**Kick-off memo: tracked robotic pool cleaner**

Owners of private pools want the floor, walls and waterline cleaned without vacuuming by hand. We will build a tracked, corded robot that collects the dirt on board. Plan for 30,000 a year.

**Use**
- Pool of 11 x 5 m, up to 4 m deep, cleaned in 2.5 hours. Tile, liner or concrete.
- Chlorinated or salt water, and strong sun on the deck.
- Draws at least 7 m3/h from the floor with a clean filter.
- Holds 2.5 litres of debris and retains sand of 0.15 mm. The owner empties it from above, without tools. The wet load may weigh 30 N.

**Size and handling**
- No more than 400 mm long, 300 mm wide and 350 mm high when stored.
- No more than 6 kg dry. One person lifts it out; the carrying point must take 100 N, with the robot still full of water.

**Supply and safety**
- It runs from our existing poolside supply: 30 V DC, with 85 W for the robot. The button on that supply is the stop.
- The supply stands 3.5 m from the water, at the middle of a long side. The robot must reach every corner.
- IP68 at 4 m. Electrical parts must stand air at 60 °C.
- The standard 12 mm test finger must not reach the pump's moving parts.

**Cost**
- Factory cost of 120 euros at most, without the poolside supply. Expect me to question every motor, seal and hand operation.

Layout, materials, processes and suppliers are open. Please show how the robot steers, how it holds on to a wall, and what you would test first.

**Design reasoning**

**What the pool asks for**

Floor and walls come to about 100 m2: 55 m2 of floor, and 32 m of wall at a mean depth of 1.5 m. A suction slot 170 mm wide at 0.19 m/s sweeps 0.17 x 0.19 x 9,000 s = 290 m2 in a cycle. That is nearly three passes, enough to allow an unplanned path and some turning time. A pool 4 m deep all round has 183 m2, and gets 1.6.

The load cases are a wall climb, a stalled track, 0.4 bar of water at 4 m, a clogged filter under full pump suction, and a lift by the nose with the robot full of water.

**An upright pump in the middle**

One pump has to lift dirt and also hold the robot on the wall. Lying flat and blowing backward, it would push the robot but not press it on. I stand it upright, with the motor low, the propeller above it and a nozzle on top that leans 52 degrees to the rear. The stack reaches 303 mm, which the height limit allows.

The three-bladed propeller, 48.6 mm in diameter, runs with about 1.5 mm of tip gap. The motor gives 0.14 N m at 2,800 rpm, or 41 W. I estimate 9.8 m3/h against 6.5 kPa, which is 18 W in the water. Without the two rings that keep small fingers out of the outlet vanes it would be 10; they fill 14% of the passage and take about 0.25 kPa.

The mouth is 48 x 35 mm, so the jet leaves at 2.06 m/s and thrusts with 2.72 kg/s x 2.06 = 5.6 N. Of this, 3.5 N presses the tracks down and 4.4 N drives forward. Two foam floats of about 0.27 litre each, high in the sides, leave an estimated 6 N of weight in water. On a wall, 4.4 N of thrust and 0.6 x 3.5 N of friction give 6.5 N. The cable's voltage drop costs the pump an estimated 5% of its speed, which leaves 5.9 N. A full load adds 30 − 2.5 x 9.8 = 5.5 N of weight in water, so the climb fails.

**Steering with one traction motor**

Two gear motors are the usual way to steer a tracked vehicle. Each is about 110 mm long with its shaft, so two in line need 220 mm, and the chassis has 180 mm between its walls. Side by side they would lengthen the sealed box by 36 mm. The second motor and its bridge also count against the cost target.

I use one motor and a cross shaft to both rear wheels. Dogs drive the left wheel both ways; a sprung pawl drives the right one forward only. To turn, the controller stops the pump and reverses. The left track backs, drag holds the right one, and the robot swings left at about 45 degrees a second. I estimate 3 N of drag against the 1.2 N needed. The price is that it only ever turns left, so the cable needs a swivel.

**Torque from motor to track**

The reduction after the gear motor is 1.6 in the dry box and 3 in the wheels. At 180 rpm the wheels turn at 37.5 rpm, which gives 0.19 m/s.

- Needed: 0.6 N m for the bushes (4 x 120 N x 0.2 x 5.9 mm), about 0.3 for the brush and 0.3 for the climb, 1.2 N m in all.
- Available: 0.9 x 4.8 = 4.3 N m, or about 3.4 after losses. At the 0.8 A allowed while the pump runs, about 2.7.
- In a stall, 1.5 N m becomes 7.2 N m, and one side may take it all. That puts 200 N on the ring gear's teeth and about as much on the pawl; the strength of both is still to be worked out.

The ring gears are acetal and the pinions glass-filled PBT, module 1.5, running wet. The small gear on the motor is sintered steel.

**Tracks without a tensioner**

A tensioner on each side would add pieces that sand can jam. The TPU tracks are moulded 2.5% short and stretched on, with an estimated 60 N in each run. Each rear stub therefore carries 120 N all its life. At its thrust face, 9 mm from the track's middle, that is about 6 MPa in an 11.9 mm section of glass-filled polypropylene. A warm creep test must show that it lasts, with the notch at the ribs' ends; otherwise the stub needs a steel core. Ribs spread the pull over the chassis wall. An inner rib on the track runs in a groove in each wheel, and the side plates guide it between them.

**Brush, slot and basket**

The brush lies between the front wheels and turns with the right one, so it needs no motor. Behind it a duct rises from a slot of 170 x 24 mm. A rubber blade 1 mm off the floor closes the rear, so that the water comes from the brush's side.

A filter bag underneath would mean turning a wet robot over. The basket hangs from the lid instead and lifts out by the handle. It holds about 2.8 litres: 202 cm2 in side view x 15.4 cm, less 0.3 litre for the recess round the pump. Some 420 cm2 of 100 micron mesh is moulded into its walls. A rubber flap over the inlet keeps the dirt in when the pump stops. Folded, the handle's hooks lock the canister under the shell.

The handle carries only the canister. The robot is lifted by a pocket in the nose of the body. With 100 N straight up there, the two front body screws share 100 x 214/164 = 130 N.

**One dry box**

Separate housings for pump and traction would need two covers and a sealed cable between them. One box holds both motors and the board, with a single bottom plate. At 4 m the water presses that plate on its seal with about 490 N. Three shaft exits use four bought lip seals rated at 3 bar, two of them in series on the fast pump shaft.

The pump motor sheds 60 − 41 = 19 W. A plastic tower would trap it, so the motor is screwed to a stainless cap that stands in the water.

**Supply and leads**

The farthest corner is 3.5 + √(5.5² + 5² + 4²) = 11.9 m away. I take 15.2 m of floating two-core cable, 0.75 mm2, which drops about 2 V at 3 A. A stop flange on its bend relief bears on a saddle of the motor box, so a tug doesn't reach the plug. The board's three connectors are of different series and can't be swapped. Their leads lie in loops, so they can be plugged in before the bottom plate closes.

**How the pieces are made**

At 30,000 a year moulds pay for nearly every plastic piece. They ask for 0.6 degrees of draft on most walls, even thickness and radii in the corners.

- ASA for most of what the sun sees: shell, body, lid, nozzle, side plates.
- Glass-filled polypropylene for chassis, motor box, wheels and basket. Slides in the chassis mould form the stubs.
- Flat rubber pieces and mesh are die cut, the motor bracket is stamped, and the cross shaft, front axle and pump cap are turned from 316 stainless.

Bought parts are the motors, seals, bushes, O-rings, connectors, cable, pins, washers and screws.

**Building and servicing it**

1. Pin the brush on its axle and fit it to the chassis with the blade.
2. Fill the motor box, plug in the board, close the plate and test for leaks.
3. Set the block in the chassis; add pinions, rear cover and cable.
4. Add body, floats, duct and flow guide, then the shell with its nozzle and canister, screwed from below.
5. Fit gears, wheels and side plates, and stretch the tracks on last.

The owner only lifts out the canister. In service the roller drops out downward once its bushes are drawn.

**Check against the brief**

- Size: met, 351 x 270 x 303 mm with the handle folded, for 400 x 300 x 350.
- Mass: met, 5.4 kg dry without the cable, for 6.
- 2.5 litres: met, about 2.8. Sand of 0.15 mm: the 100 micron mesh holds it, but the joints at lid and inlet are to be tested.
- Emptying from above without tools: met. The 30 N load on tabs and handle: to be tested.
- 7 m3/h from the floor: to be tested. About a fifth of the 9.8 m3/h may enter through seams and vents, leaving 7.8, or 7.4 at the pump's lower speed.
- Cleaning in 2.5 hours: to be tested. The swept area is enough, but the path is unplanned.
- Walls and waterline: missed, with 5.9 N against 6 N empty and 11.5 N full, and more as the nose leaves the water. Thrust goes with the square of the flow. Jet and floats must find at least 5.6 N more, and still let the empty robot sink. Then this is to be tested first, on tile, liner and concrete.
- Reach: met, 15.2 m for 11.9, or for 14.9 if the cable floats out flat and then drops straight down.
- 30 V and stop: met; cutting the supply stops everything.
- 85 W: to be tested at rated load, where the motors alone would take 2 A x 30 V + 1 A x 24 V = 84 W. Missed in a traction stall, at about 100 W until the controller cuts in. The controller therefore holds the traction motor to 0.8 A while the pump runs, which makes 60 + 0.8 x 24 = 79 W; whether the robot still starts and climbs on that is to be tested. So is the pump's draw on a clogged filter, since 0.2 A over its 2 A would use up the 85 W.
- IP68 at 4 m, and 60 °C air: to be tested.
- 100 N on the grip: to be tested.
- Test finger: met with the nozzle and pump tube in place. The pump's intake slots are 5 mm wide. Between the ten outlet vanes alone the gaps would pass a circle of 10.6 mm, and a small child's finger could reach the propeller. Two rings moulded across the vanes narrow these gaps to 4.9 mm. But the nozzle is only snapped in, and behind it the tube twists off by hand and bares the propeller; a screw must lock the nozzle.
- Chlorine, salt and sun: to be tested, first on the acetal gears, pawl and bushes, which chlorine attacks.
- Cost: not costed; suppliers' prices must show the 120 euros before release. The single traction motor, the brush without a motor of its own, the single box and the tracks without tensioners serve it.

Known trade-off: left turns only. Still open: the turn depends on drag, which must be measured; there is no way to retension a slack track, so the TPU's loss of pull over its life must be known, or a tensioner added; and the rear wheels toe in by an estimated 0.5 degrees, perhaps 1 after creep, which calls for stiffer stubs if the tracks wander.

design.py (build123d, millimetres) builds the pieces and their assembly, and ends with product, the parts list, where each made piece names the folder of its shop programs. Its other words: bodies: what moves as one, the first standing still; joins: how the copies of a body hold; joints: a tree, each at 0 in the pose drawn; after: joints that move first; holds_by: the pair that keeps a setting, or hand, or load; stops: copies that meet at the end of a range; couples: gears, screws, belts and cables; followers: pushed along until they touch; rolls: how it runs on the floor; springs: their two ends; cables: drawn only; order: each copy with the way it comes from, and how far; show: about six seconds of the product at work; comes_out: pulls right out; along: threaded on before the wire is fixed; pushed: stays until it is moved on; in_place: wound, tied or threaded where it sits; limbs: a latch, tab or flap that bends as part of its piece; carries: the load of its use; yearly: how many are made in a year; spec: the ratings, loads, sizes and flows of such a product; turn: leaves its place by turning; drives: what moves each axis. Part 1 of 3:

FILE: design.py
"""Tracked, corded pool cleaner with one pump motor and one traction motor.

x runs across to the right, y forward from the rear axle, z up from the floor.
"""
import math
from functools import cache
from itertools import accumulate

from build123d import *


SIDES = (1, -1)
UP, DOWN = (0, 0, 1), (0, 0, -1)
DRAFT, SHUT_OFF = 0.6, 4  # on walls; where the mould's steel shuts on steel
WALL = 2.8  # shell, body and lid
COVE = WALL / 2  # inside radius where two walls meet; a hidden corner has one wall more outside
RIB_COVE, STEP_COVE = 0.7, 1  # at the roots of ribs and bosses; behind a show face, which more would sink
GAP, SEAM = 0.4, 0.15  # round the lid; between shell and body, where the pump would draw water past the inlet
BOSS_D, PILOT, CLEAR = 7.5, 2.8, 3.9  # for 3.5 thread-forming screws
SMALL_BOSS_D, SMALL_PILOT, SMALL_CLEAR = 6.2, 2.3, 3.3  # for 2.9 screws

# Running gear
WHEELBASE, REAR_Z, FRONT_Z = 248.5, 54, 48.5
TRACK_X, TRACK_W = 98.5, 36  # inner edge, width
TRACK_T, BAND_T, CORD = 6, 2.9, 1.25  # over the lugs, the band alone, pitch line above the rim
REAR_R, FRONT_R = REAR_Z - TRACK_T, FRONT_Z - TRACK_T
SPAN = math.hypot(WHEELBASE, REAR_Z - FRONT_Z)
TILT = -math.degrees(math.asin((REAR_Z - FRONT_Z) / SPAN))
FREE_SPAN = SPAN - 10  # the tracks are moulded 2.5% short, and pull with 60 N a run
LUGS = 42
TRACK_TEETH, REAR_TEETH, FRONT_TEETH = 92, 36, 32
TOOTH_H, TOOTH_BAND = 1.8, (1, 14.5)
GROOVE, GROOVE_DEPTH = (15, 20), 2.4  # takes the track's inner rib
RIM_T = 4.4
HUB_D, HUB = 20, (9.5, 28)  # measured outward from the track's inner edge
BUSH_BORE, BUSH_OD, BUSH_L, BUSH_FLANGE = 12, 14, 15, 20  # flanged plain bush 12 x 14 x 15
BUSH_SEAT = BUSH_OD - 0.08
STUB_END = TRACK_X + HUB[1] + 1.3
STUB_D, AXLE_D, AXLE_SLOT = 11.8, 11.8, 12.2  # the bushes close as they are pressed in, and still run free on both
RETAINER_T = 2.5
PIN_D, PIN_SINK = 3, 3.8
WHEEL_PIN_X, BRUSH_PIN_X = TRACK_X + HUB[0] + 2, 87.8
EYE_WINDOW, EYE_SPAN, EYE_ANGLE = (10.6, 13.4), 100, 150  # two in each wheel: radii, degrees
PLATE_X, PLATE_IN, PLATE_T = 130.5, 119.2, 2.5  # side plates: face, inner edge, wall
PLATE_HORN = 21  # their horn over the rear wheel ends here in a land of 1.5
PLATE_SCREWS, PLATE_SEAT = ((72, 53), (185, 53)), 107.5

# Brush
CORE_D, CORE_L, CORE_HUB = 60, 85.5, (64, 89.6)
RINGS, BLADES, KEYS = 3, 14, 4
BRUSH_R = FRONT_Z + 0.25  # as moulded; stretched on their cores, the rings bend their blades 0.5 to 1.1 on the floor, with 0.2 N each
FLOOD_D, FLOOD_R = 13, 19.5  # holes that let the air out of the roller
RING_L = CORE_L / RINGS

# Gearing: 27:1 in the gear motor, 1.6:1 in the dry box, 3:1 in the rear wheels
WET_MODULE, PINION_TEETH, RING_TEETH = 1.5, 16, 48
DRY_MODULE, MOTOR_TEETH, SHAFT_TEETH = 1, 20, 32
FACE, WET_BACKLASH, DRY_BACKLASH = 8, 0.15, 0.08
SHAFT_ANGLE, MOTOR_ANGLE = TILT - 20, 165
WET_CENTRES, DRY_CENTRES = WET_MODULE * (RING_TEETH - PINION_TEETH) / 2, DRY_MODULE * (MOTOR_TEETH + SHAFT_TEETH) / 2
SHAFT_Y = WET_CENTRES * math.cos(math.radians(SHAFT_ANGLE))
SHAFT_Z = REAR_Z + WET_CENTRES * math.sin(math.radians(SHAFT_ANGLE))
MOTOR_X = -38
MOTOR_Y = SHAFT_Y + DRY_CENTRES * math.cos(math.radians(MOTOR_ANGLE))
MOTOR_Z = SHAFT_Z + DRY_CENTRES * math.sin(math.radians(MOTOR_ANGLE))
SHAFT_D, SHAFT_END, SQUARE_L, SQUARE = 7.94, 89, 9.5, 6
GEAR_X, GEAR_PIN_X = -47, -44.2
PINION_X, RING_X = TRACK_X + 0.5, TRACK_X + 1.5  # where their teeth begin
TAP_D, TAP_DEPTH, DRILL_D, DRILL_DEPTH = 4, 11, 3.3, 14  # M4 in the ends of both shafts

# Steering: dogs drive the left rear wheel both ways, a pawl drives the right one forward only. In reverse, with the pump stopped, the drag of its
# bushes holds the right track (3 N against 1.2), and the robot swings left about it at 45 degrees a second for as long as the controller chooses
RATCHET_TEETH, RATCHET_R, RATCHET_T, RATCHET_Z = 9, 40, 2.4, 13.6  # inside the rims of both rear wheels
DOGS, DOG_R, DOG_T, DOG_TOP, DOG_PLAY = 3, (34, 43), 3, 18, 0.6
RING_WEB, TOOTH_COVE = 2.5, 0.4  # the cove lies at the roots of the ring's teeth, and where they meet its web
PAWL_AT, PAWL_ANGLE, PAWL_LIFT = (27, 20), -52, 14
PAWL_POST, PAWL_EYE, PAWL_T, PAWL_TIP_R = 6, 10.6, 3.6, 43.75
PAWL_FREE = 36  # degrees of the gear motor by which the pawl backs out of its corner, before it can lift
PAWL_Z = FACE + RING_WEB + 0.2
PAWL_MID = (PAWL_Z + DOG_TOP) / 2
PAWL_SPRING = {"wire": 0.35, "outer": 4.5, "active_coils": 8, "free_length": 13, "fitted_length": 11}  # 0.45 N
PAWL_SPRING_AT, KEEPER_R = 11, 30  # from the pawl's post; a ring rib of the wheel shuts both in

# Chassis
FLOOR_Z, FLOOR_T = 16, 3
WALL_IN, WALL_OUT, LIP_X, WALL_R = 90.3, 94, 97.5, 49
BARREL_R, BARREL_CROWN, COVER_T = 50.5, 3, 2.5
HUMP = (-4, 20, 55, 72, 112)  # foot, top, top, foot along y; height
SHOULDER = ((95, 30, -22, 30), (99, 44, -13, 24), (103.5, 56, 0, 17), (109, 64.5, 11, 11), (HUMP[4], 74, 22, 6))  # z; inner edge, rear edge and corner radius
HOOD_R, HOOD_END = FRONT_Z + 3, 43  # inside; degrees past the top
HOOD_VENTS, HOOD_VENT_D = (-60, 0, 60), 5
GROOVE_PITCH, SPRUE_Y = 38, 124
FLOOR_RIBS = (92, 130)
STUB_RIB_T, STUB_RIB_TOP, STUB_RIB_R, STUB_RIB_PITCH = 2.2, RING_X - 0.7, 39, 45  # they spread the track's pull from each stub over the wall; none points at the pinion
GUSSET_R, GUSSET_COVE = 9.4, 6  # every other rib climbs the stub, and ends as the wheel's thrust face
BLOCK_SCREWS = [(s * 83, y) for s in SIDES for y in (-2, 50)]
BLADE_Y, BLADE_SCREWS = 115, [(x, 106) for x in (-49, 0, 49)]
DUCT_SCREWS = [(s * 45, y) for s in SIDES for y in (144, 188)]
COVER_SCREWS, DECK_Z = [(s * 58, 32) for s in SIDES], 95.5
REAR_POSTS, FRONT_POSTS = [(s * 58, 58) for s in SIDES], [(s * 70, 222) for s in SIDES]

# Motor block
BOX = (-62, 62, -23, 66, 8)  # inside, at the mouth; corner radius
BOX_T, JOINT_Z, FLANGE_T, FLANGE_W, ROOF_Z = 3, 27, 4, 13.5, 74
BOX_SCREWS = [(x, y) for x in (-54, -18, 18, 54) for y in (BOX[2] - 9.5, BOX[3] + 9.5)] + [(s * (BOX[1] + 9.5), y) for s in SIDES for y in (-10, 58)]
CORD_D, CORD_OUT, CORD_GROOVE = 3, 3, (3.9, 2.3)  # O-ring cord, its place, its groove
PUMP_Y, PUMP_Z, PUMP_D, PUMP_L, PUMP_PCD = 39, 151, 42, 95, 32
CAP_SPIGOT, CAP_SEAT, CAP_D, CAP_T, CAP_NECK = 38, 4.5, 50, 2.5, 22  # the steel cap takes the pump motor's 19 W to the water, 12 K under the motor's face
CAP_FLAT, CAP_FLAT_H = 17, 3.5
CAP_RING, CAP_GROOVE = (43, 2), (2.7, 1.5)  # O-ring: bore and cord, its groove
PUMP_BOSS, PUMP_SCREW_HOLE, CAP_HOLE = (17, 2), 3.4, 12
TOWER_TOP, TOWER_D, SKIRT_Z = PUMP_Z + CAP_SEAT, 52, 141
LUG_Z, LUG_D, LUG_X, LUG_TURN = 146, 4, 28.3, 21  # bayonet of the flow guide
SEAL_D, SEAL_W, PUMP_SEAL_Z = 16, 7, 154  # rotary shaft seal 8 x 16 x 7; its rubber case is sold 0.25 over, and drawn as it sits
CAP_TOP = PUMP_SEAL_Z + 2 * SEAL_W + 0.5
SLINGER = (6.4, 18, 1.6)  # throws the sand off the upper seal
SLEEVE_D, SLEEVE_L, SLEEVE_X = 12, 8, 63  # sintered bush 8 x 12 x 8, shut in between a shoulder and the seal
SLEEVE_SEAT = SLEEVE_D - 0.08
SOCKET_AT, SOCKET_THREAD, SOCKET_FLAT, PLUG_THREAD, SOCKET_H, SOCKET_PITCH = (41, 47), 16, 7, 12, 4, 3.96
CABLE_D, CABLE_Z, CABLE_ANGLE, PLUG_TAIL = 7, 90, 252, 18
RELIEF_D, RELIEF_STOP, RELIEF_R, RELIEF_RISE, RELIEF_TAIL = 9.4, (14, 3), 11, 65, 20  # moulded on the cable; its stop bears the pull on saddle and clamp
CLAMP_REACH, CLAMP_HALF, CLAMP_W, CLAMP_T, CLAMP_SQUEEZE = 36, 8.7, 8, 3.5, 0.8
CLAMP_Z = CABLE_Z + RELIEF_D / 2 - CLAMP_SQUEEZE
ELBOW_AT = CLAMP_REACH + CLAMP_W / 2 + 0.5
LEFT_FENCE_Y, RIGHT_FENCE_Y, FENCE_Z, LEAD_SLOT = 43, 28, 42, (58, 57.5)  # they keep the leads off gears and shaft
CRADLE_X, CRADLE_HALF = 47, 11  # ribs over and under the gear motor's tail
BRACKET_T, BRACKET_R, BRACKET_TOP, BRACKET_HALF, BRACKET_FOOT, BRACKET_DROP = 2, 2, 71, 19, 19, 16
BRACKET_SCREWS = [(MOTOR_X - 12, MOTOR_Y + s * 14.5) for s in SIDES]
BOARD_AT, BOARD_SIZE, BOARD_T = (10, 42, 31), (92, 40), 1.6
BOARD_HOLES = [(sx * 42, sy * 16) for sx in SIDES for sy in SIDES]
HEADERS = {"supply": (31, 11), "pump": (-14, 11), "traction": (31, -8)}
# Three series, so that no plug fits another's header: Molex Micro-Fit 3.0, JST VH and JST XA. Pitch, hole, side of the square pin, height when mated
PLUGS = {"supply": (3, 1.02, 0.64, 17.6), "pump": (3.96, 1.7, 1.14, 16.5), "traction": (2.5, 0.95, 0.64, 11.5)}
SUPPLY_PEGS, PEG_HOLE = [(s * 4.5, 1.96) for s in SIDES], 1.27  # they let the Micro-Fit header in one way round only
LEAD_Z = 54.8  # the leads pass under the pump motor

# Planetary gear motor, as sold
GM_D = 36  # gearbox diameter
GM_MOTOR = 35.8  # motor diameter
GM_GEAR = 33  # gearbox length, longer with each stage
GM_CAN = 57  # motor length behind it
GM_ENC = 0  # encoder's length behind the motor, without its plug; 0 without one
GM_SHAFT = 8  # shaft diameter
GM_FLAT = 7  # shaft thickness at the flat
GM_CUT = 15  # length of the flat
GM_E = 20  # shaft length from the front face
GM_BOSS = 22  # centring boss diameter
GM_BH = 2.5  # centring boss height
GM_PCD = 28  # bolt circle
GM_N = 4  # tapped holes
GM_MS = 3  # thread of the holes
GM_DEEP = 7  # depth of the holes

# Skin: y and z on the centre line, y and z at the side
SKIN_HALF, SEAM_Z = 125, 219
UPPER = tuple((*row, 2.4) for row in (
    (-22.3, 204, 0.2, 204), (-21.8, 219, 1.5, 219), (-19.5, 237, 6, 230), (-9.5, 254, 17.5, 240.5), (20, 266.5, 40.5, 250.5), (64, 273, 76.5, 255.5),
    (110, 274.7, 115.5, 255.5), (151, 271, 153, 251.5), (187.5, 263, 184.5, 245), (222.5, 250.5, 215, 233.5), (250, 230.5, 237, 214.5),
    (267.5, 198, 251, 186.5), (278, 155, 259.5, 149), (283, 115, 263, 114.5), (285, 85, 265, 85)))
LOWER = ((-22.3, 234, 0.9, 234, 2.4), (-21.8, 219, 1.5, 219, 2.4), (-20, 198, 3.2, 202.5, 2.8), (-9, 173.5, 15, 181, 4), (22, 148.5, 42, 157.5, 5), (70, 122.5, 86.5, 133, 5),
         (121.5, 113, 129, 121, 5), (182, 111, 186, 112.5, 5), (230, 111, 230, 111, 5), (280, 111, 280, 111, 5), (330, 111, 330, 111, 5))
SIDE_X, SIDE_Y, SIDE_Z, SIDE_LEAN, SIDE_R = 131, 165, 113, 2.5, 4500  # widest point of the sides; their lean, and their radius seen from above
ARCH = ((95, 183, 228, 23), (118, 185.5, 227, 21.5), (141, 188.5, 225.6, 19.3), (163, 193.5, 223.4, 16), (177, 199, 220.6, 12), (185, 204.8, 217.5, 7), (188, 209.5, 214.3, 3))  # z, y, y, depth
NECK, NECK_Z, NECK_FRONT, NECK_DRAFT = ((40, 4.5), (60, 16), (76, 37), (86, 62), (88.5, 95)), 102.5, 232, 3.5
BOX_POSTS = [(*at, DECK_Z) for at in COVER_SCREWS] + [(*at, NECK_Z) for at in REAR_POSTS]
NECK_REAR, NOTCH_HALF, NOTCH_FRONT, NOTCH_Z = -2, 40, 7, 107
SUMP_Z, SUMP_LOW, SUMP_HIGH = 42, (-73, 73, 98, 154, 10), (-79, 79, 82, 165.5, 10)
DRAIN_Y, DRAIN_SCREWS = 126, (-12, 12)
WELLS, WELL_TOP, WELL_D = [(s * 111.5, y) for s in SIDES for y in (95, 165)], 235, 14.4
FLOAT_X, FLOAT_HALF, FLOAT_Z = (-23.2, 11.2), 52, (141, 229)  # about the wells; they leave 6 N of weight in water
FLOAT_Y = (WELLS[0][1] + WELLS[1][1]) / 2
GRIP_HALF, GRIP_Y, GRIP_TOP = 50, 240, 188  # pocket in the nose by which the robot is lifted and carried
GRIP_WINDOW = ((50, 100), (42, 152, 8))
GRIP_GUSSET = ((168, 104), (GRIP_Y + 6, 104), (GRIP_Y + 6, 168), (GRIP_Y - 2, 168), (168, 106.5))
GATE_X, GATE_W, GATE_RELIEF = 56.5, 10, (278.2, 113.3)  # the shell's gate, and y and z of the rebate that clears its stub
LID_HALF, LID_FRONT, LEDGE = 107.6, 243, 5
LID_Z = 250  # height at which the drafted outlines have their size
NOZZLE_R = 44
NOZZLE = ((39, 266.8, 10, 44, 44.5), (33, 274, 22, 35.5, 33), (25, 281.5, 40, 29.8, 24), (19.8, 287.1, 52, 26.3, 19.8))  # y, z, tilt, half width, half length
NOZZLE_T, LEG_X, LEG_T, LEG_HALF, LEG_CATCH = 2.3, 36, 1.6, 5, (261, 263.5)
HANDLE_X, HANDLE_Y, HANDLE_PROUD, BOW_HALF, BOW_T = (89, 99), (52, 78), 1.4, 56, 3
BOW = ((0, 299), (20, 296.3), (36, 288.8), (49, 277.5), (59, 267.5))
PIVOT_Y, PIVOT_Z, PIVOT_D, PAD_R, HOOK_T, HOOK_ROOT = 153, 249.5, 4, 14.5, 4.8, 260
HANDLE_SPRING = {"wire": 0.9, "outer": 7.2, "active_coils": 3, "free_length": 8.6, "fitted_length": 5.85}  # 21 N, for friction
SPRING_X = HANDLE_X[0] - 0.62
SLOT_Y, HANDLE_SWING = (134, 169), 90
CATCH = (94, 150, 156.5, 239, 243.4)  # x, y, y, z, z: the hook of the folded handle lies under it
BADGE_Y = 110
LID_VENT, LID_VENT_D = (82.8, 90), 3  # inside the skirt, where the air gathers

# Water way
DUCT_Y, DUCT_LEAN, DUCT_TOP, DUCT_T = 166, 12, 168, 2.2
DUCT = ((-10, 85.2, 12, 2.2), (6, 84.8, 11.8, 2.6), (46, 46, 11.4, 2.8), (90, 37.5, 11, 2.2), (170, 35, 10.2, 2.2))  # along, half width, half depth, wall
DUCT_FLANGE = (-89.5, 89.5, 139, 193, 4)
DUCT_FLANGE_T = 2.5
COLLAR_T, COLLAR_GRIP = 2, 0.3  # rubber sheet stuck under the neck's floor; the suction presses it on
TOWER_COLLAR, DUCT_COLLAR, DUCT_AT_NECK = (-35, 35, -31.5, 33, 29), (-47, 47, -17, 20, 9), (40.8, 39.7, 13.5)
CUFF, CUFF_SLEEVE, CUFF_T, CUFF_ROOT, CUFF_LIP, CUFF_PRESS = (37.5, 12.7, 6.2), 7, 1.6, 3.4, 1.2, 0.8  # bore: half width, half depth, radius; the basket presses its lip down
BASKET_T, MESH_T, SHELF_Z = 2.2, 0.1, 173
BASKET_SIDE = ((104, 55), (148, 55), (177, SHELF_Z), (231, SHELF_Z), (233, 265), (44, 265))
BASKET_END = ((-67.6, 50), (67.6, 50), (86.7, 270), (-86.7, 270))
BASKET_NOTCH = ((-70, 18), (70, 18), (33, 94, BASKET_T / 2), (-33, 94, BASKET_T / 2))
BASKET_RIM = ((30, 251), (140, 251), (200, 240), (240, 220))
MESH_SIDE = ((107, 61), (145, 61), (173.5, 179), (226, 179), (226, 216), (198, 230), (59, 230))
MESH_FRONT = ((-62, 62), (62, 62), (71, 168), (-71, 168))
MESH_REAR = ((-27, 100), (27, 100), (27, 240), (-27, 240))
MESH_LAP = 3.5
BAR_Z, BAR_Y, BAR_W, BAR_RIB, BAR_COVE = (118, 182), 129.5, 5, (1.8, 7), 0.6  # bars across the windows, each with a rib outside
INLET = (-34, 34, 189, 209, 5)
FLAP_T, FLAP_Y, FLAP_ROOT, FLAP_SCREWS = 1, 221, 6, (-24, 24)
INLET_FLAP, DRAIN_FLAP = (INLET[0] - 5, INLET[1] + 5, INLET[2] - 5 - FLAP_Y, 5.5, 4), (-57, 57, -16, 16, 6)
MOUTH, MOUTH_Z = ((33, 94), (55, 48.8), (84.4, 48.8), (84.4, 140), (83.4, 200), (81.9, 231.7)), 246  # outside of the basket's rim, and the height at which it has this size
SKIRT = ((31.9, 92.2), (53.9, 47), (86.2, 47), (86.2, 170), (85.4, 200), (84.3, 234.1))  # outside of the lid's skirt, which hoops the rim and lands on the basket's flange
SKIRT_LAP, SKIRT_PLAY = 6, 0.25
TAB_X, TAB_T, TAB_Y, TAB_Z = 88.3, 2, (98, 118), (230, 262.5)  # two finger tabs of the lid catch on the basket's lugs, and let go at 10 N
CATCH_LUG, CATCH_DEPTH = (102, 114), 1.2
LUG_FOOT = BASKET_RIM[0][1] - SKIRT_LAP - BASKET_T
TAB_WINDOW = (CATCH_LUG[0] - 0.6, CATCH_LUG[1] + 0.6, LUG_FOOT - 0.05, LUG_FOOT + 3.5)
GUIDE_D, GUIDE_BORE, GUIDE_TOP, VANE_Z, VANES = 58, 51.2, 262, 214, 10
VANE_RINGS, VANE_RING_T, VANE_RING_H = (14, 20.1), 1.2, 6  # middle radii; they narrow the gaps between the vanes to 4.9, for a child's finger
INTAKE_Z, INTAKE_PITCH, INTAKE_SLOTS, INTAKE_W = (157.5, 186), 7.5, 6, 5  # too narrow for a child's finger
PROP_D, PROP_PITCH, PROP_Z, PROP_HUB, PROP_BLADES = 48.6, 78, 171, 13.5, 3  # 9.8 m3/h against 6.5 kPa
PROP_MID, PROP_TOP, PROP_SEAT = 27, 39, 16  # above the hub's foot
PUMP_SHAFT_END = PROP_Z + PROP_SEAT - 0.3 - PUMP_Z
BLADE_ROWS = ((4.6, 3.4, 2.6), (12, 9.5, 2.2), (25, 17, 1.6))  # radius, half chord, thickness


# ---------------------------------------------------------------- sketches and plain bodies

def tan(degrees):
    return math.tan(math.radians(degrees))


def polar(r, degrees, centre=(0, 0)):
    return centre[0] + r * math.cos(math.radians(degrees)), centre[1] + r * math.sin(math.radians(degrees))


def rect(x0, x1, y0, y1, r=0):
    return [(x0, y0, r), (x1, y0, r), (x1, y1, r), (x0, y1, r)]


def both_halves(right):
    """A symmetric outline from its right half."""
    return [*right, *((-p[0], *p[1:]) for p in reversed(right) if p[0])]


def inset(corners, by):
    """The counter-clockwise outline (u, v, radius) with each side moved inward."""
    points, out = [Vector(*c[:2]) for c in corners], []
    for k, c in enumerate(corners):
        a, b = (points[k] - points[k - 1]).normalized(), (points[(k + 1) % len(points)] - points[k]).normalized()
        p = points[k] + Vector(-a.Y - b.Y, a.X + b.X) * (by / (1 + a.dot(b)))
        r = c[2] if len(c) > 2 else 0
        out.append((p.X, p.Y, max(r - math.copysign(1, a.cross(b).Z) * by, 0.3) if r else 0))
    return out


def sketch(corners, plane=Plane.XY):
    """A face through corners (u, v) or (u, v, radius)."""
    points, turns = [Vector(*c[:2]) for c in corners], []
    for k, c in enumerate(corners):
        p, r = points[k], c[2] if len(c) > 2 else 0
        a, b = (points[k - 1] - p).normalized(), (points[(k + 1) % len(points)] - p).normalized()
        half = math.acos(max(a.dot(b), -1)) / 2
        turns.append((p + a * (r / math.tan(half)), p + (a + b).normalized() * (r / math.sin(half) - r), p + b * (r / math.tan(half))) if r else (p,))
    edges = []
    for turn, following in zip(turns, turns[1:] + turns[:1]):
        edges += [Edge.make_three_point_arc(*turn)] if len(turn) > 1 else []
        edges.append(Edge.make_line(turn[-1], following[0]))
    return plane * Face(Wire(edges))


def lofted(faces, ruled=True):
    return Solid.make_loft([f.outer_wire() for f in faces], ruled)


def prism(corners, start, end, draft=0, plane=Plane.XY, true_at=None):
    """The outline drawn from start to end along the plane's normal, narrowing by draft; it has its size at start, or at true_at."""
    if not draft:
        return Solid.extrude(sketch(corners, plane.offset(start)), plane.z_dir * (end - start))
    zero, way = start if true_at is None else true_at, math.copysign(1, end - start)
    return lofted([sketch(inset(corners, (at - zero) * way * tan(draft)), plane.offset(at)) for at in (start, end)])


def across(corners, x0, x1, draft=0):
    """An outline in y and z, drawn along x."""
    return prism(corners, x0, x1, draft, Plane.YZ)


def along(corners, y0, y1):
    """An outline in x and z, drawn along y."""
    return prism(corners, -y0, -y1, 0, Plane.XZ)


def block(x0, x1, y0, y1, z0, z1):
    return prism(rect(min(x0, x1), max(x0, x1), y0, y1), z0, z1)


def peg(at, way, d, length, draft=0):
    """A round pin, boss or hole of diameter d at its start, narrowing by draft."""
    plane = Plane(at, z_dir=way)
    return Solid.make_cone(d / 2, d / 2 - length * tan(draft), length, plane) if draft else Solid.make_cylinder(d / 2, length, plane)


def boss(x, y, top, foot, d=BOSS_D):
    """An upright screw boss, narrowest at its free end."""
    return peg((x, y, top), (0, 0, foot - top), d, abs(foot - top), -DRAFT)


def turned(corners, plane=Plane.XY):
    """A section (r, z) revolved about the plane's normal."""
    return plane * Solid.revolve(sketch(corners, Plane.XZ), 360, Axis.Z)


def pair(*solids):
    """The solids and their mirror images on the left side."""
    return [*solids, *(s.mirror(Plane.YZ) for s in solids)]


def right_half():
    return block(0, 150, -90, 350, 0, 350)


def axis_x(x, y, z, side=1, angle=0):
    """A plane whose normal points to that side, turned by angle from +y toward +z."""
    return Plane((x, y, z), x_dir=(0, *polar(1, angle)), z_dir=(side, 0, 0))


def cut(*solids):
    add([s for shape in solids for s in shape.solids()], mode=Mode.SUBTRACT)


def grow(*solids):
    add([s for shape in solids for s in shape.solids()])


def creases(shape, hollow, where=None, least=30):
    """The shape's inside corners, or its outside ones: the edges at which its faces turn by more than least degrees, and whose middle lies where it says."""
    sides, found = {}, ShapeList()
    for face in shape.faces():
        for edge in face.edges():
            sides.setdefault(edge, []).append(face)
    for edge, faces in sides.items():
        if where is None or where(edge @ 0.5):
            a, b = (face.normal_at(edge @ 0.5) for face in (faces[0], faces[-1]))
            if a.get_angle(b) > least and (a.cross(b).dot(edge % 0.5) < 0) == hollow:
                found.append(edge)
    return found


def rounded(shape, radius, where=None, least=30):
    """The shape with a radius on its outside corners."""
    return shape.solid().fillet(radius, creases(shape, False, where, least))


def coved(shape, radius, where=None, least=30):
    """The shape with a radius in its inside corners."""
    return shape.solid().fillet(radius, creases(shape, True, where, least))


def gear_sketch(teeth, module, backlash, tip=1.0, root=1.25, turn=0):
    """Involute teeth, 20 degrees; the first stands at turn."""
    pitch = module * teeth / 2
    base, low, high = pitch * math.cos(math.radians(20)), pitch - root * module, pitch + tip * module
    involute = lambda r: math.tan(a := math.acos(min(base / r, 1))) - a
    half = lambda r: math.degrees(math.pi / (2 * teeth) - backlash / (2 * pitch) + involute(pitch) - involute(r))
    start, edges = max(base, low), []
    for k in range(teeth):
        middle = turn + 360 * k / teeth
        up, down = ([polar(r, middle + s * half(r)) for r in (start, (start + high) / 2, high)] for s in (-1, 1))
        feet = [polar(low, middle - half(low)), polar(low, middle + half(low)), polar(low, middle + 360 / teeth - half(low))]
        edges += [Edge.make_three_point_arc(*up), Edge.make_line(up[-1], down[-1]), Edge.make_three_point_arc(*down), Edge.make_line(*feet[1:])]
        if start > low:
            edges += [Edge.make_line(feet[0], up[0]), Edge.make_line(down[0], feet[1])]
    return Face(Wire(edges))


def d_bore(d, flat, z0, z1, draft=0):
    """A bore with a flat toward +x; it has its size at z0, and widens by draft."""
    return peg((0, 0, z0), (0, 0, z1 - z0), d, abs(z1 - z0), -draft) & prism(rect(-d, flat, -d, d), z0, z1, -draft)


# ---------------------------------------------------------------- the skin

def profile(rows, x, depth=0):
    """The skin's line in the plane at x, that deep under the surface."""
    out = abs(x) / SKIN_HALF
    line = [Vector(x, y + (sy - y) * out ** crown, z + (sz - z) * out ** crown) for y, z, sy, sz, crown in rows]
    points = []
    for k, (y, z, sy, sz, crown) in enumerate(rows):
        before, after = line[k] - line[max(k - 1, 0)], line[min(k + 1, len(rows) - 1)] - line[k]
        way = (before * after.length ** 2 + after * before.length ** 2 if 0 < k < len(rows) - 1 else before + after).normalized()
        inward = Vector(0, way.Z, -way.Y) * (1 if rows is UPPER else -1)
        slope = crown * out ** (crown - 1) / SKIN_HALF * inward.dot(Vector(0, sy - y, sz - z))
        points.append(line[k] + inward * (depth * math.hypot(1, slope)))
    steps = [0, *accumulate(math.hypot(b[0] + b[2] - a[0] - a[2], b[1] + b[3] - a[1] - a[3]) for a, b in zip(rows, rows[1:]))]
    return Edge.make_spline(points, parameters=steps)


def closed(edge, z):
    a, b = edge.start_point(), edge.end_point()
    return Wire([edge, *Wire.make_polygon([b, (b.X, b.Y, z), (a.X, a.Y, z), a], close=False).edges()])


@cache
def skin(rows, depth=0):
    """All that lies under the upper skin, or over the lower one, by that depth."""
    return Solid.make_loft([closed(profile(rows, x, depth), 60 if rows is UPPER else 330) for x in range(-140, 141, 28)])


def side_x(y, z):
    return SIDE_X - (z - SIDE_Z) * tan(SIDE_LEAN) - (y - SIDE_Y) ** 2 / (2 * SIDE_R)


def flanks(depth=0):
    """The room between the two leaning, slightly bowed sides."""
    wires = []
    for z in (30, 340):
        right, left = ([(s * (side_x(y, z) - depth), y, z) for y in (-80, SIDE_Y, 350)] for s in SIDES)
        wires.append(Wire([Edge.make_three_point_arc(*right), Edge.make_line(right[-1], left[-1]), Edge.make_three_point_arc(*left[::-1]), Edge.make_line(left[0], right[0])]))
    return Solid.make_loft(wires, True)


def oval(a, b, plane, points=16):
    """An ellipse with its seam at +y."""
    corners = [(a * math.sin(t), b * math.cos(t)) for t in (math.tau * n / points for n in range(points))]
    return Face(Wire([plane * Edge.make_spline(corners, periodic=True, parameters=list(range(points + 1)))]))


@cache
def rounded_skin(rows, radius):
    form = (skin(rows) & flanks()).solid()
    return form.fillet(radius, [e for e in form.edges() if e.length > 300 and abs(e.center().X) > 115 and e.geom_type != GeomType.LINE and 100 < e.center().Z < 300])


def under_seam(lift=0, rows=LOWER):
    """All that lies under the shell's lower edge."""
    over = Solid.make_loft([closed(profile(rows, x, WALL + SEAM + lift), 330) for x in (116, 123, 130, 137)])
    middle = Solid.extrude(Face(closed(profile(rows, 116, WALL + SEAM + lift), 330)), (-232, 0, 0))
    return block(-136, 136, -90, 325, 20, SEAM_Z + lift) - pair(over) - middle


@cache
def arch(out=0, flare=0):
    """The niche in the right side, grown by out, and by flare more at its foot."""
    faces = []
    for k, (z, y0, y1, depth) in enumerate(ARCH):
        rise = out * (k / (len(ARCH) - 1)) ** 4
        spread = out - 0.6 * rise + flare * max(1 - k / 3, 0) ** 2
        middle = (y0 + y1) / 2
        faces.append(oval((y1 - y0) / 2 + spread, depth + spread, Plane((side_x(middle, z), middle, z + rise), x_dir=(0, -1, 0)), 12))
    return lofted(faces, False)


def neck(out=0, low=NECK_Z, high=190):
    """The neck's body, grown by out."""
    plan = both_halves([(0, NECK_REAR), *NECK, (NECK[-1][0], NECK_FRONT)])
    wires = []
    for z in (low, high):
        points = [Vector(x, y, z) for x, y, _ in inset(plan, -out - (z - NECK_Z) * tan(NECK_DRAFT))]
        n = len(NECK)
        round_end = Edge.make_spline(points[-n:] + points[:n + 1], [(0, -1, 0), (0, 1, 0)])
        wires.append(Wire([round_end, *Wire.make_polygon(points[n:n + 4], close=False).edges()]))
    return rounded(Solid.make_loft(wires, True), COVE + WALL + out, lambda p: low + 1 < p.Z < high - 1)


def sump(depth=0):
    """The well under the neck, which takes the basket's tip."""
    low, high = inset(rect(*SUMP_LOW), depth), inset(rect(*SUMP_HIGH), depth)
    at = lambda z: sketch([[a + (b - a) * (z - SUMP_Z) / (NECK_Z - SUMP_Z) for a, b in zip(p, q)] for p, q in zip(low, high)], Plane.XY.offset(z))
    return rounded(lofted([at(SUMP_Z + depth), at(NECK_Z + 5)]), COVE + WALL - depth, lambda p: p.Z < NECK_Z)


def notch(out=0):
    """The way for the supply cable under the rear of the neck."""
    return along(inset(both_halves([(NOTCH_HALF + 8, NECK_Z - 4.5), (NOTCH_HALF - 8, NOTCH_Z, out)]), -out), -20, NOTCH_FRONT + out)


def lid_plan(out=0, front=LID_FRONT):
    corners = both_halves([(70, PUMP_Y - 1, 250), (LID_HALF, PUMP_Y + 2.5, 2), (LID_HALF, front, 2)])
    return prism(inset(corners, -out), 320, 170, DRAFT, true_at=LID_Z)


def nozzle_plan(out=0):
    return peg((0, PUMP_Y, 320), DOWN, 2 * (NOZZLE_R + out + (320 - NOZZLE[0][1]) * tan(DRAFT)), 150, DRAFT)


def handle_plan(out=0, end=SLOT_Y[1], draft=0):
    (x0, x1), (y0, y1) = HANDLE_X, HANDLE_Y
    corners = [(BOW_HALF - 5, y0, 0), (x1, y0, 14), (x1, end, 0), (x0, end, 0), (x0, y1 + 1.7, 10), (BOW_HALF - 5, y1 - 3.8, 0)]
    return prism(inset(corners, -out), 290, 235, draft, true_at=265)


def on_cable(reach, aside=0):
    """A place beside the supply cable, that far from its socket."""
    return polar(aside, CABLE_ANGLE + 90, polar(reach, CABLE_ANGLE, SOCKET_AT))


def well(x, y, depth=0):
    """A hollow post of the body, through which a screw reaches the shell."""
    return Location((x, y), 90) * boss(0, 0, WELL_TOP - depth, 100, WELL_D - 2 * min(depth, 2.2))


def grip_pocket(depth=0):
    """The carrying grip behind the shell's front wall, that deep in its own wall."""
    plan = inset(rect(-GRIP_HALF, GRIP_HALF, GRIP_Y, 300, 4), depth - WALL)
    pocket = prism(plan, LOWER[-1][1] + 1 - 4 * depth, GRIP_TOP + WALL - depth, DRAFT, true_at=GRIP_TOP) & skin(UPPER, WALL + SEAM + depth)
    return rounded(pocket, COVE + WALL - depth, lambda p: p.Z > GRIP_WINDOW[0][1] + 20 and (depth == WALL or p.Z > GRIP_TOP and p.Y < GRIP_Y + 20))


def grip_gusset():
    """It ties the grip's right side to the neck, and stands on its floor with a cove on each side."""
    floor, top, half = NECK_Z + WALL, GRIP_GUSSET[2][1], 0.6
    root = half + (top - floor) * tan(DRAFT)
    rib = along(both_halves([(root + 1.5, floor - 1), (root + 1.5, floor), (root, floor, RIB_COVE), (half, top + 1)]), 160, 250)
    return rib.moved(Location((GRIP_HALF + 1.5, 0))) & across(GRIP_GUSSET, GRIP_HALF - 2, GRIP_HALF + 5) & (skin(LOWER, WALL / 2) + neck(-WALL / 2))


def grip_window(out=0):
    return along(inset(both_halves(GRIP_WINDOW), -out), GRIP_Y + 12, 340)


def duct_y(z):
    """Where the middle of the leaning duct lies at that height."""
    return DUCT_Y + (z - FLOOR_Z) * tan(DUCT_LEAN)


def leg_slot(outer, low):
    """The way for the nozzle's right leg, as far out as outer and as far down as low. Cavity and core shut on its three leaning sides."""
    sides = rect(LEG_X - LEG_T - 1.3, LEG_X + 10, PUMP_Y - LEG_HALF - 0.5, PUMP_Y + LEG_HALF + 0.5)
    return prism(sides, low, 280, -SHUT_OFF, true_at=LEG_CATCH[0]) & block(0, outer, 0, 80, 240, 290)


def make_shell():
    with BuildPart() as shell:
        add(rounded_skin(UPPER, 4))
        band = coved(lid_plan(2.7, LID_FRONT - 1.5) + nozzle_plan(2.7).moved(Location((0, 1))), 3) - skin(UPPER, 2 * WALL)  # under the seats; narrower on the steep ends, where it would sink
        room = rounded(skin(UPPER, WALL) & flanks(WALL), COVE, lambda p: abs(p.X) > 115 and 210 < p.Z < 300)
        cut(rounded(room - band, STEP_COVE, lambda p: abs(p.X) < 115 and p.Z > 200))
        cut((lid_plan(GAP) + nozzle_plan(GAP)) - skin(UPPER, WALL + 0.04))  # seats of lid and nozzle
        foot = (0, PUMP_Y, GUIDE_TOP - 8)
        grow(peg(foot, UP, GUIDE_D + 4, 25, -DRAFT) & skin(UPPER, 1.5 * WALL))  # steadies the flow guide, and parts the jet from the suction
        cut(lid_plan(-LEDGE) - nozzle_plan(6), peg(foot, UP, GUIDE_D + 0.75, 30, DRAFT), peg(foot, UP, GUIDE_D + 2, 0.8, 45))
        ledge = rect(LEG_X - 1, LEG_X + 3, PUMP_Y - LEG_HALF - 2, PUMP_Y + LEG_HALF + 2)  # for the barbs of the nozzle's legs
        grow(*pair(prism(ledge, LEG_CATCH[0], 275, -DRAFT) & skin(UPPER, 1.5 * WALL)))
        cut(*pair(leg_slot(LEG_X + 0.1, LEG_CATCH[0] - 1), leg_slot(LEG_X + 1.2, LEG_CATCH[1])))
        cut(under_seam(), block(-140, 140, 200, 325, 20, LOWER[-1][3] + WALL + 0.1))  # the lowest edge is level
        cut(*pair(arch(WALL + SEAM)), grip_window())
        at_foot = lambda p: abs(p.X) > SIDE_X - 2 * WALL and ARCH[0][1] - 2 * WALL < p.Y < ARCH[0][2] + 2 * WALL and p.Z < 120
        for edge in creases(shell.part, False, at_foot):  # bevelled, these corners clear the coves of the body's niches
            outward = Vector(0, 1 if (edge @ 0.5).Y < ARCH[-1][1] else -1, -1)
            cut(prism(rect(-2, 2, -0.7, 2), -WALL, WALL, plane=Plane(edge @ 0.5, x_dir=outward.cross(edge % 0.5), z_dir=edge % 0.5)))
        x, y0, y1, z0, z1 = CATCH
        inner = LID_HALF - LEDGE + 0.3
        hanging = [boss(x, y, WELL_TOP, 280, BOSS_D - 0.5) for x, y in WELLS[:2]]
        hanging.append(prism(rect(inner, inner + WALL, y0 - 6, y1 + 6), z0, 280, -DRAFT) & skin(UPPER, 1.5 * WALL))
        hanging += [prism(rect(WELLS[0][0] + 2, SIDE_X, y - 0.6, y + 0.6), FLOAT_Z[1] + 0.1, 280, -DRAFT) & flanks(WALL / 2) for y in (110, FLOAT_Y)]  # keep the floats down
        grow(*pair(*((h & skin(UPPER, WALL / 2)).solid() for h in hanging), prism(rect(x, inner + 1, y0, y1), z0, z1, DRAFT)))
        cut(*(peg((x, y, WELL_TOP), UP, PILOT + 0.1, 40, DRAFT) & skin(UPPER, WALL + 0.3) for x, y in WELLS))
    return shell.part


def tub():
    """The right half of belly, neck and sump, with its niche and its posts."""
    form = coved((rounded_skin(LOWER, 2) + neck() + sump()) & right_half(), COVE)
    throat = rounded((neck(-WALL, NECK_Z + WALL, 195) - notch(WALL)) & right_half(), COVE, lambda p: p.X > 1 and p.Z < 115)
    room = coved((skin(LOWER, WALL) + throat + sump(WALL)) & right_half(), COVE + WALL, lambda p: p.Y > NOTCH_FRONT + 2 * WALL)
    room = rounded(room - arch(WALL), COVE, lambda p: 100 < p.X < SIDE_X and ARCH[0][1] < p.Y < ARCH[0][2] and p.Z < 120)
    room = rounded(room - [well(x, y) for x, y in WELLS[:2]], COVE, lambda p: any(math.dist((p.X, p.Y), at) < WELL_D for at in WELLS))
    return coved(form - notch(), COVE) - room - arch()


def make_body():
    with BuildPart() as body:
        grow(*pair(tub() - (block(-150, 150, -60, 340, SEAM_Z - SEAM, 340) - [well(x, y) for x, y in WELLS[:2]]) - front_edge()))
        grow(grip_pocket())
        fillet(creases(body.part, True, lambda p: GRIP_Y - 2 * WALL < p.Y < GRIP_Y + 30 and abs(p.X) < GRIP_HALF + 2 * WALL), COVE)
        grow(*pair(grip_gusset()))
        cut(grip_pocket(WALL), grip_window(), peg((0, GRIP_Y + 10, GRIP_TOP), UP, 2.5, WALL))  # the hole lets its air out
        cut(block(GATE_X - GATE_W / 2 - 0.5, GATE_X + GATE_W / 2 + 0.5, GATE_RELIEF[0], 290, GATE_RELIEF[1], 120))
        fins = [prism(rect(x - 0.7, x + 0.7, -40, -40 + reach), SEAM_Z + 5, 160, -DRAFT) for x, reach in ((30, 28), (85, 37))]
        fins += [prism(rect(118, side_x(y, top) - WALL - 0.6, y - 0.7, y + 0.7), top, 105, -DRAFT) for y, top in ((50, 172), (132, 140), (242, 124))]
        grow(*pair(*((f & skin(LOWER, WALL / 2)) - (block(0, 140, -60, 10, SEAM_Z - 1, 240) - skin(UPPER, WALL + 0.3)) for f in fins)))
        grow(*(prism(rect(x - 0.7, x + 0.7, y - 12, y + 12), FLOAT_Z[0], 105, -DRAFT) & skin(LOWER, WALL / 2) for x, y in WELLS))  # the floats stand on these
        cut(*(rounded(well(x, y, WALL), 1.1, lambda p: p.Z > SEAM_Z) for x, y in WELLS), *(peg((x, y, WELL_TOP), DOWN, CLEAR, 5) for x, y in WELLS))
        grow(*(boss(x, DRAIN_Y, BASKET_SIDE[0][1] - 1.2, SUMP_Z + 1, SMALL_BOSS_D) for x in DRAIN_SCREWS))  # a clogged basket is drawn down on these
        cut(*(peg((x, DRAIN_Y, SUMP_Z), UP, SMALL_PILOT, 14) for x in DRAIN_SCREWS))
        with BuildSketch(Plane.XY.offset(SUMP_Z)):
            with Locations((0, DRAIN_Y)), GridLocations(76, 14, 2, 2):
                SlotOverall(28, 8)  # drains
        extrude(amount=WALL, mode=Mode.SUBTRACT)
        with BuildSketch(Plane.XY.offset(NECK_Z)):
            with Locations((0, PUMP_Y)):
                Circle(TOWER_D / 2 + 1.1)
                Rectangle(2 * LUG_X + 2, LUG_D + 2.2)
            with Locations((0, duct_y(NECK_Z + WALL / 2))):
                RectangleRounded(82, 29, 7)
            with Locations(*REAR_POSTS, *FRONT_POSTS):
                Circle(CLEAR / 2 + 0.3)
        extrude(amount=WALL, mode=Mode.SUBTRACT)
    return body.part


def front_edge():
    """What lies ahead of the shell's front wall."""
    y, _, side, _, crown = UPPER[-2]
    line = [(x, y + (side - y) * (abs(x) / SKIN_HALF) ** crown, 90) for x in range(-140, 141, 35)]
    edge = Edge.make_spline(line)
    return Solid.extrude(Face(Wire([edge, *Wire.make_polygon([line[-1], (140, 345, 90), (-140, 345, 90), line[0]], close=False).edges()])), (0, 0, 260))


def badge(out=0):
    corners = both_halves([(14, BADGE_Y - 16, 8), (17, BADGE_Y + 13, 7), (0, BADGE_Y + 20, 25)])
    return prism(inset(corners, -out), 260, 285)


def over_rim(drop=0):
    """All that lies over the basket's rim, from that far under it."""
    return across([*((y, z - drop) for y, z in BASKET_RIM), (240, 290), (30, 290)], -100, 100)


def mouth(out=0):
    """What lies inside the outline of the basket's rim, grown by out."""
    return prism(inset(both_halves(MOUTH), -out), 205, 281, DRAFT, true_at=MOUTH_Z)


def tab_section():
    """The right finger tab, seen from the rear."""
    (tip, root), inner, outer = TAB_Z, TAB_X, TAB_X + TAB_T
    return [(inner + 0.8, tip), (outer - 0.1, tip), (outer + 0.25, root), (inner - 0.25, root), (inner + 0.1, tip + 4)]


def make_lid():
    x0, x1 = HANDLE_X
    with BuildPart() as lid:
        add(lid_plan() - nozzle_plan(GAP))
        add(skin(UPPER), mode=Mode.INTERSECT)
        cut(skin(UPPER, WALL) - pair((handle_plan(WALL, SLOT_Y[1] - 1) - nozzle_plan(6.5)) - skin(UPPER, 2 * WALL)))
        cut(*pair(handle_plan(GAP, SLOT_Y[1] - GAP, DRAFT) - skin(UPPER, WALL + 0.04)))
        grow((badge() - badge(-2.5) - skin(UPPER, WALL / 2)) & skin(UPPER, -0.6))
        skirt = (prism(both_halves(SKIRT), 280, 206, DRAFT, true_at=MOUTH_Z) - mouth(SKIRT_PLAY)) & over_rim(SKIRT_LAP - 0.05)
        cheeks = [prism(rect(a, b, PIVOT_Y - 6, PIVOT_Y + 6), PIVOT_Z - 5.2, 270, -DRAFT) for a, b in ((x0 - 3.6, x0 - 0.7), (x1 + 0.65, x1 + 2.85))]
        grow((skirt & skin(UPPER, WALL / 2)) - pair(handle_plan(GAP + 0.5) - skin(UPPER, 1.5 * WALL)), *pair(*(c & skin(UPPER, WALL / 2) for c in cheeks)))
        tab = along(tab_section(), 90, 130) & prism(rect(80, 100, *TAB_Y), TAB_Z[0] - 1, 270, -DRAFT)
        grow(*pair(tab - block(80, 100, *TAB_WINDOW)))
        cut(*pair(block(x0 - 0.3, x1 + 0.55, *SLOT_Y, 235, 280), peg((x0 - 6, PIVOT_Y, PIVOT_Z), (1, 0, 0), PIVOT_D - 0.06, 20)))
        cut(*pair(peg((*LID_VENT, 255), UP, LID_VENT_D, 20), peg((82, PUMP_Y, 255), UP, 4, 20)))  # air vents
    return lid.part

def bow(depth, y0, y1):
    """What lies under the handle's bow, that deep."""
    points = [(x, y0, z) for x, z, _ in inset([*both_halves(BOW[::-1])[:len(BOW)], *((-x, z) for x, z in BOW[1:]), (-BOW[-1][0] - 8, 259), (BOW[-1][0] + 8, 259)], depth)[:2 * len(BOW) - 1]]
    a, b = points[0], points[-1]
    rim = Wire([Edge.make_spline(points), *Wire.make_polygon([b, (b[0] - 12, y0, b[2] - 12), (a[0] + 12, y0, a[2] - 12), a], close=False).edges()])
    return Solid.extrude(Face(rim), (0, y1 - y0, 0))


def make_handle():
    (x0, x1), (y0, y1) = HANDLE_X, HANDLE_Y
    pivot = (PIVOT_Y, PIVOT_Z)
    with BuildPart() as handle:
        plan = both_halves([(x1, y0, 14), (x1, 140, 0), (x0, 140, 0), (x0, y1 + 1, 10), (BOW_HALF - 8, y1 - 5, 40), (20, y1 - 12, 60)])
        add(prism(plan, 245, 305, DRAFT, true_at=265))
        add(skin(UPPER, -HANDLE_PROUD) + bow(0, 30, 100), mode=Mode.INTERSECT)
        cut(skin(UPPER, WALL) + bow(BOW_T, 29, 101))
        ribs = [prism(rect(x - 0.8, x + 0.8, y0 + 1, y1 - 13), 265, 305, -DRAFT, true_at=285) for x in range(-40, 41, 8)]
        grow(*((r & bow(1.3, 30, 100)) - bow(5.4, 30, 100) for r in ribs))
        pad = [(130, 262.4), (PIVOT_Y, PIVOT_Z + PAD_R - 4.2), polar(PAD_R - 4.2, 40, pivot), polar(PAD_R, 40, pivot), (*polar(PAD_R / math.cos(math.radians(22)), 62, pivot), PAD_R - 1), (135, 266.6, 3)]
        hook = [(143.5, 234), (157, 234, 1.5), (157, CATCH[3] - 0.7), (CATCH[1] - 0.7, CATCH[3] - 0.7), (CATCH[1] - 0.7, PIVOT_Z - 5.4), (PIVOT_Y + 5, PIVOT_Z - 5.4, 4.5),
                (PIVOT_Y + 5, PIVOT_Z + 4.5), polar(PAD_R - 2, 42, pivot), (PIVOT_Y, PIVOT_Z + PAD_R - 2), (143.5, 263)]
        grow(*pair(across(pad, x0 - 1, x1 + 1) & prism(rect(x0 + 0.05, x1 - 0.05, 120, 170), 255, 270, 1),
                   across(hook, x1 - HOOK_T - 0.2, x1, DRAFT) & prism(rect(x1 - HOOK_T, x1 - 0.35, 120, 170), 230, 270, -DRAFT, true_at=HOOK_ROOT)))
        grow(*pair(peg((x1 + 0.45, *pivot), (-1, 0, 0), 9, 2.5, -DRAFT)))  # the springs press these on the lid's cheeks
        cut(*pair(peg((x0, *pivot), (1, 0, 0), PIVOT_D + 0.2, 12)))
    return handle.part


def nozzle_form(depth=0, past=0):
    """The nozzle's cone, that deep; past carries it on out of the mouth."""
    faces = []
    for k, (y, z, tilt, a, b) in enumerate(NOZZLE):
        plane = Plane((0, y, z), x_dir=(1, 0, 0), z_dir=(0, *polar(1, 90 + tilt)))
        lean = (0.9, 0.7, 0.4, 0)[k] * depth
        faces.append(oval(a - depth, b - depth, plane.offset(past if k == len(NOZZLE) - 1 else -lean)))
    y, z, tilt, a, b = NOZZLE[0]
    foot = oval(a - depth + 0.2, b - depth + 0.2, Plane((0, y, z - 9), x_dir=(1, 0, 0), z_dir=(0, *polar(1, 90 + tilt))).offset(-0.9 * depth))
    return lofted(faces, False) + lofted([foot, faces[0]])


def make_nozzle():
    with BuildPart() as nozzle:
        add(nozzle_form())
        bore = GUIDE_BORE / 2 + 0.9
        collar = turned([(bore, GUIDE_TOP + 0.7), (bore + 1.3, GUIDE_TOP + 0.7), (bore + 1.7, 300), (bore - 0.8, 300)], Plane((0, PUMP_Y, 0)))
        collar &= prism(rect(-40, 40, PUMP_Y - 9, 80), 260, 301, -DRAFT)  # carries the guide's bore on
        cut(rounded(nozzle_form(NOZZLE_T, 0.1) - collar, STEP_COVE, lambda p: p.Z > GUIDE_TOP + 8 and p.Y > PUMP_Y - 11 and bore - 2 < math.hypot(p.X, p.Y - PUMP_Y) < bore + 4))
        cut(skin(UPPER, WALL) - peg((0, PUMP_Y, GUIDE_TOP), UP, 2 * bore + 5, 20))
        low, high = LEG_CATCH[0] - 0.05, LEG_CATCH[1] + 0.2
        leg = [(LEG_X - LEG_T, low - 5), (LEG_X - 0.2, low - 5), (LEG_X + 0.8, low - 0.7), (LEG_X + 0.8, low), (LEG_X, low), (LEG_X, high), (LEG_X + 0.8, high),
               (LEG_X + 1.1, 290), (LEG_X - LEG_T - 0.35, 290)]
        leg = along(leg, 20, 60) & prism(rect(30, 40, PUMP_Y - LEG_HALF, PUMP_Y + LEG_HALF), low - 6, 291, -DRAFT)
        grow(*pair((leg & (nozzle_form(NOZZLE_T / 2) + block(0, 40, 20, 60, 250, 266))).solid()))
    return nozzle.part


# ---------------------------------------------------------------- chassis and covers

def barrel(depth=0, front=0):
    """The crowned round of the rear, that deep, carried on to front."""
    wires = []
    for x in (-100, 0, 100):
        r = BARREL_R - BARREL_CROWN * (x / WALL_IN) ** 2 - depth
        top, low = Vector(x, 0, REAR_Z + r), Vector(x, 0, REAR_Z - r)
        ahead = Vector(0, front + 0.5, 0)
        wires.append(Wire([Edge.make_three_point_arc(top, (x, -r, REAR_Z), low), *Wire.make_polygon([low, low + ahead, top + ahead, top], close=False).edges()]))
    return Solid.make_loft(wires)


def floor_line(depth):
    """Side view of the floor and the brush hood, that far in from their underside."""
    r, centre = HOOD_R + depth, (WHEELBASE, FRONT_Z)
    quarter = (90 + HOOD_END) / 2
    return [(WHEELBASE - r - 0.7, FLOOR_Z + depth, 5 - depth + 1.5), (*polar(r / math.cos(math.radians(quarter / 2)), 179 - quarter / 2, centre), r - 0.3),
            (*polar(r / math.cos(math.radians(quarter / 2)), 179 - 1.5 * quarter, centre), r - 0.3), polar(r, 179 - 2 * quarter, centre)]


def over_floor(depth):
    """All that lies over the floor and the hood, from that far above their underside."""
    line = floor_line(depth)
    y, z = line[-1]
    return across([(0, FLOOR_Z + depth), *line, (y + 40, z - 38), (y + 40, 160), (0, 160)], -130, 130)


def chassis_room(depth):
    """The room inside the chassis, from that deep in its wall."""
    return over_floor(depth) + (barrel(depth) & block(-99, 99, -60, 0.2, FLOOR_Z + depth, REAR_Z + 1)) + block(-130, 130, -90, 0.2, REAR_Z - 0.5, 160)


def side_wall_outline():
    rise, start, end, fall, top = HUMP
    hood = HOOD_R + FLOOR_T + 0.4
    nose = polar(hood, 89 - HOOD_END, (WHEELBASE, FRONT_Z))
    return [(-WALL_R * math.cos(math.radians(50)) - 0.3, FLOOR_Z - 0.3), (WHEELBASE + 30, FLOOR_Z - 0.3, 22), nose,
            (WHEELBASE + hood * tan((HOOD_END + 1) / 2), FRONT_Z + hood, hood - 7), (fall, FRONT_Z + hood, 8), (end, top, 6), (start, top, 6), (rise + 6, REAR_Z + WALL_R, 8),
            (-WALL_R, REAR_Z + WALL_R, WALL_R - 0.1), (-WALL_R, REAR_Z - WALL_R * tan(25), WALL_R - 4)]


def inner_lean(upward):
    """What lies inside the right side wall, whose face opens upward over the floor and downward under the hood."""
    low, high = (WALL_IN, WALL_IN + 110 * tan(0.55))[::1 if upward else -1]
    return along([(80, 10), (low, 10), (high, 120), (80, 120)], -60, 310)


def pan():
    """The right half of floor, hood and rear band, coved into the side wall."""
    room, outline = chassis_room(FLOOR_T / 2), side_wall_outline()
    wall = block(WALL_IN - 0.5, LIP_X, -58, 295, 11, 118) - [inner_lean(True) & room, inner_lean(False) - room]
    floor = (over_floor(0) - over_floor(FLOOR_T)) & block(0, 92, 0, 295, 0, 150)
    band = (barrel() & block(0, 92, -60, 0.3, FLOOR_Z, REAR_Z)) - (barrel(FLOOR_T, 1) & block(-95, 95, -60, 2, FLOOR_Z + FLOOR_T, 60))
    form = coved(wall + coved(floor + band, FLOOR_T, lambda p: p.Y < 0), FLOOR_T / 2, lambda p: 0 < p.Y < WHEELBASE)
    beyond = block(WALL_IN - 3, 100, -60, 300, 0, 130) - prism(outline, WALL_IN - 3, LIP_X, DRAFT, Plane.YZ, WALL_IN - 0.5)
    recess = rounded(across(inset(outline, 2.9), LIP_X + 1, WALL_OUT, DRAFT), FLOOR_T / 2, lambda p: p.X < WALL_OUT + 0.1)
    return form - (block(0, 95, floor_line(0)[-1][0] + 0.5, 300, 0, 130) - wall) - beyond - recess


def make_chassis():
    with BuildPart() as chassis:
        grow(*pair(pan()))
        grow(*pair(across(rect(HUMP[1] + 2, HUMP[2] - 2, HUMP[4] - 2.6, HUMP[4] - 0.3), WALL_OUT - 1, TRACK_X + 1.5, DRAFT)))  # guides over the tracks
        rear, front, shaft = (axis_x(0, y, z) for y, z in ((0, REAR_Z), (WHEELBASE, FRONT_Z), (SHAFT_Y, SHAFT_Z)))
        thrust, root = TRACK_X + HUB[0] - 0.3, WALL_OUT - 1
        stub = turned([(0, root), (6.1, root), (STUB_D / 2, thrust + 4), (STUB_D / 2, STUB_END - 0.6), (STUB_D / 2 - 0.6, STUB_END), (0, STUB_END)], rear)
        low = [(0, root), (STUB_RIB_R, root), (STUB_RIB_R, STUB_RIB_TOP)]
        outlines = turned([*low, (GUSSET_R + 0.1, STUB_RIB_TOP, GUSSET_COVE), (GUSSET_R, thrust), (0, thrust)], rear), turned([*low, (0, STUB_RIB_TOP)], rear)
        over_sill = block(0, 120, -60, 60, FLOOR_Z + 4.5, 120)
        ribs = [prism(rect(5, STUB_RIB_R + 1, -STUB_RIB_T / 2, STUB_RIB_T / 2), thrust, root, -DRAFT, axis_x(0, 0, REAR_Z, 1, SHAFT_ANGLE + angle)) & outlines[k % 2] & over_sill
                for k, angle in enumerate(range(STUB_RIB_PITCH, 360, STUB_RIB_PITCH))]
        ring_rest = turned([(37, root), (41.4, root), (41.4, WALL_OUT), (40.4, WALL_OUT, RIB_COVE), (40.3, RING_X - 0.3), (38.1, RING_X - 0.3), (38, WALL_OUT, RIB_COVE), (37, WALL_OUT)], rear)
        ring_rest &= over_sill
        pinion_rest = turned([(0, root), (11.1, root), (11, PINION_X - 0.4), (0, PINION_X - 0.4)], shaft)
        front_boss = turned([(0, root), (10.2, root), (10, thrust - 1), (0, thrust - 1)], front)
        grow(*pair(stub, *ribs, ring_rest, pinion_rest, front_boss, *(peg((PLATE_SEAT, y, z), (-1, 0, 0), BOSS_D + 0.5, PLATE_SEAT - root, -DRAFT) for y, z in PLATE_SCREWS)))
        cut(*pair(turned([(0, 85), (1.5, 85), (1.65, STUB_END - 16), (1.65, STUB_END), (0, STUB_END)], rear), peg((85, SHAFT_Y, SHAFT_Z), (1, 0, 0), 16.6, 20, -DRAFT),
                  turned([(0, 85), (BUSH_SEAT / 2, 85), (BUSH_SEAT / 2, thrust - 1.5), (BUSH_SEAT / 2 + 0.5, thrust - 1), (0, thrust - 1)], front),
                  *(peg((85, y, z), (1, 0, 0), PILOT, 25) for y, z in PLATE_SCREWS)))
        cut(*pair(across(rect(WHEELBASE - AXLE_SLOT / 2, WHEELBASE + AXLE_SLOT / 2, 0, FRONT_Z), WALL_IN - 1, thrust, -DRAFT)))  # the roller drops out here, once its bushes are drawn
        cut(*(peg((x, WHEELBASE, FRONT_Z), UP, HOOD_VENT_D, 60) for x in HOOD_VENTS))
        floor_screws = BLOCK_SCREWS + BLADE_SCREWS + DUCT_SCREWS
        grow(*(boss(x, y, JOINT_Z, FLOOR_Z + 1) for x, y in floor_screws), *(boss(x, y, NECK_Z, 85) & over_floor(FLOOR_T / 2) for x, y in FRONT_POSTS))
        grow(*(prism(rect(-92, 92, y - 0.9, y + 0.9), JOINT_Z + 6, FLOOR_Z + 1, -DRAFT) for y in FLOOR_RIBS))
        on_floor = lambda p: abs(p.Z - FLOOR_Z - FLOOR_T) < 0.01 and (any(abs(p.Y - y) < 2 for y in FLOOR_RIBS) or any(math.dist((p.X, p.Y), at) < BOSS_D for at in floor_screws))
        on_wall = lambda p: abs(abs(p.X) - WALL_OUT) < 0.01 and any(math.dist((p.Y, p.Z), at) < 11.5 for at in (*PLATE_SCREWS, (WHEELBASE, FRONT_Z + 5)))
        fillet(creases(chassis.part, True, lambda p: on_floor(p) or on_wall(p)), RIB_COVE)
        add(peg((0, SPRUE_Y, FLOOR_Z - 0.3), UP, 9, 1))  # seat of the sprue
        cut(*(peg((x, y, FLOOR_Z), UP, PILOT, 15) for x, y in floor_screws), *(peg((x, y, 85), UP, PILOT, 20) for x, y in FRONT_POSTS))
        cut(prism(inset(rect(*BOX), -FLANGE_W - 1), 10, 40), prism(rect(-88.2, 88.2, DUCT_Y - 15, DUCT_Y + 15.6, 5), 10, FLOOR_Z + FLOOR_T + 1))
    return chassis.part
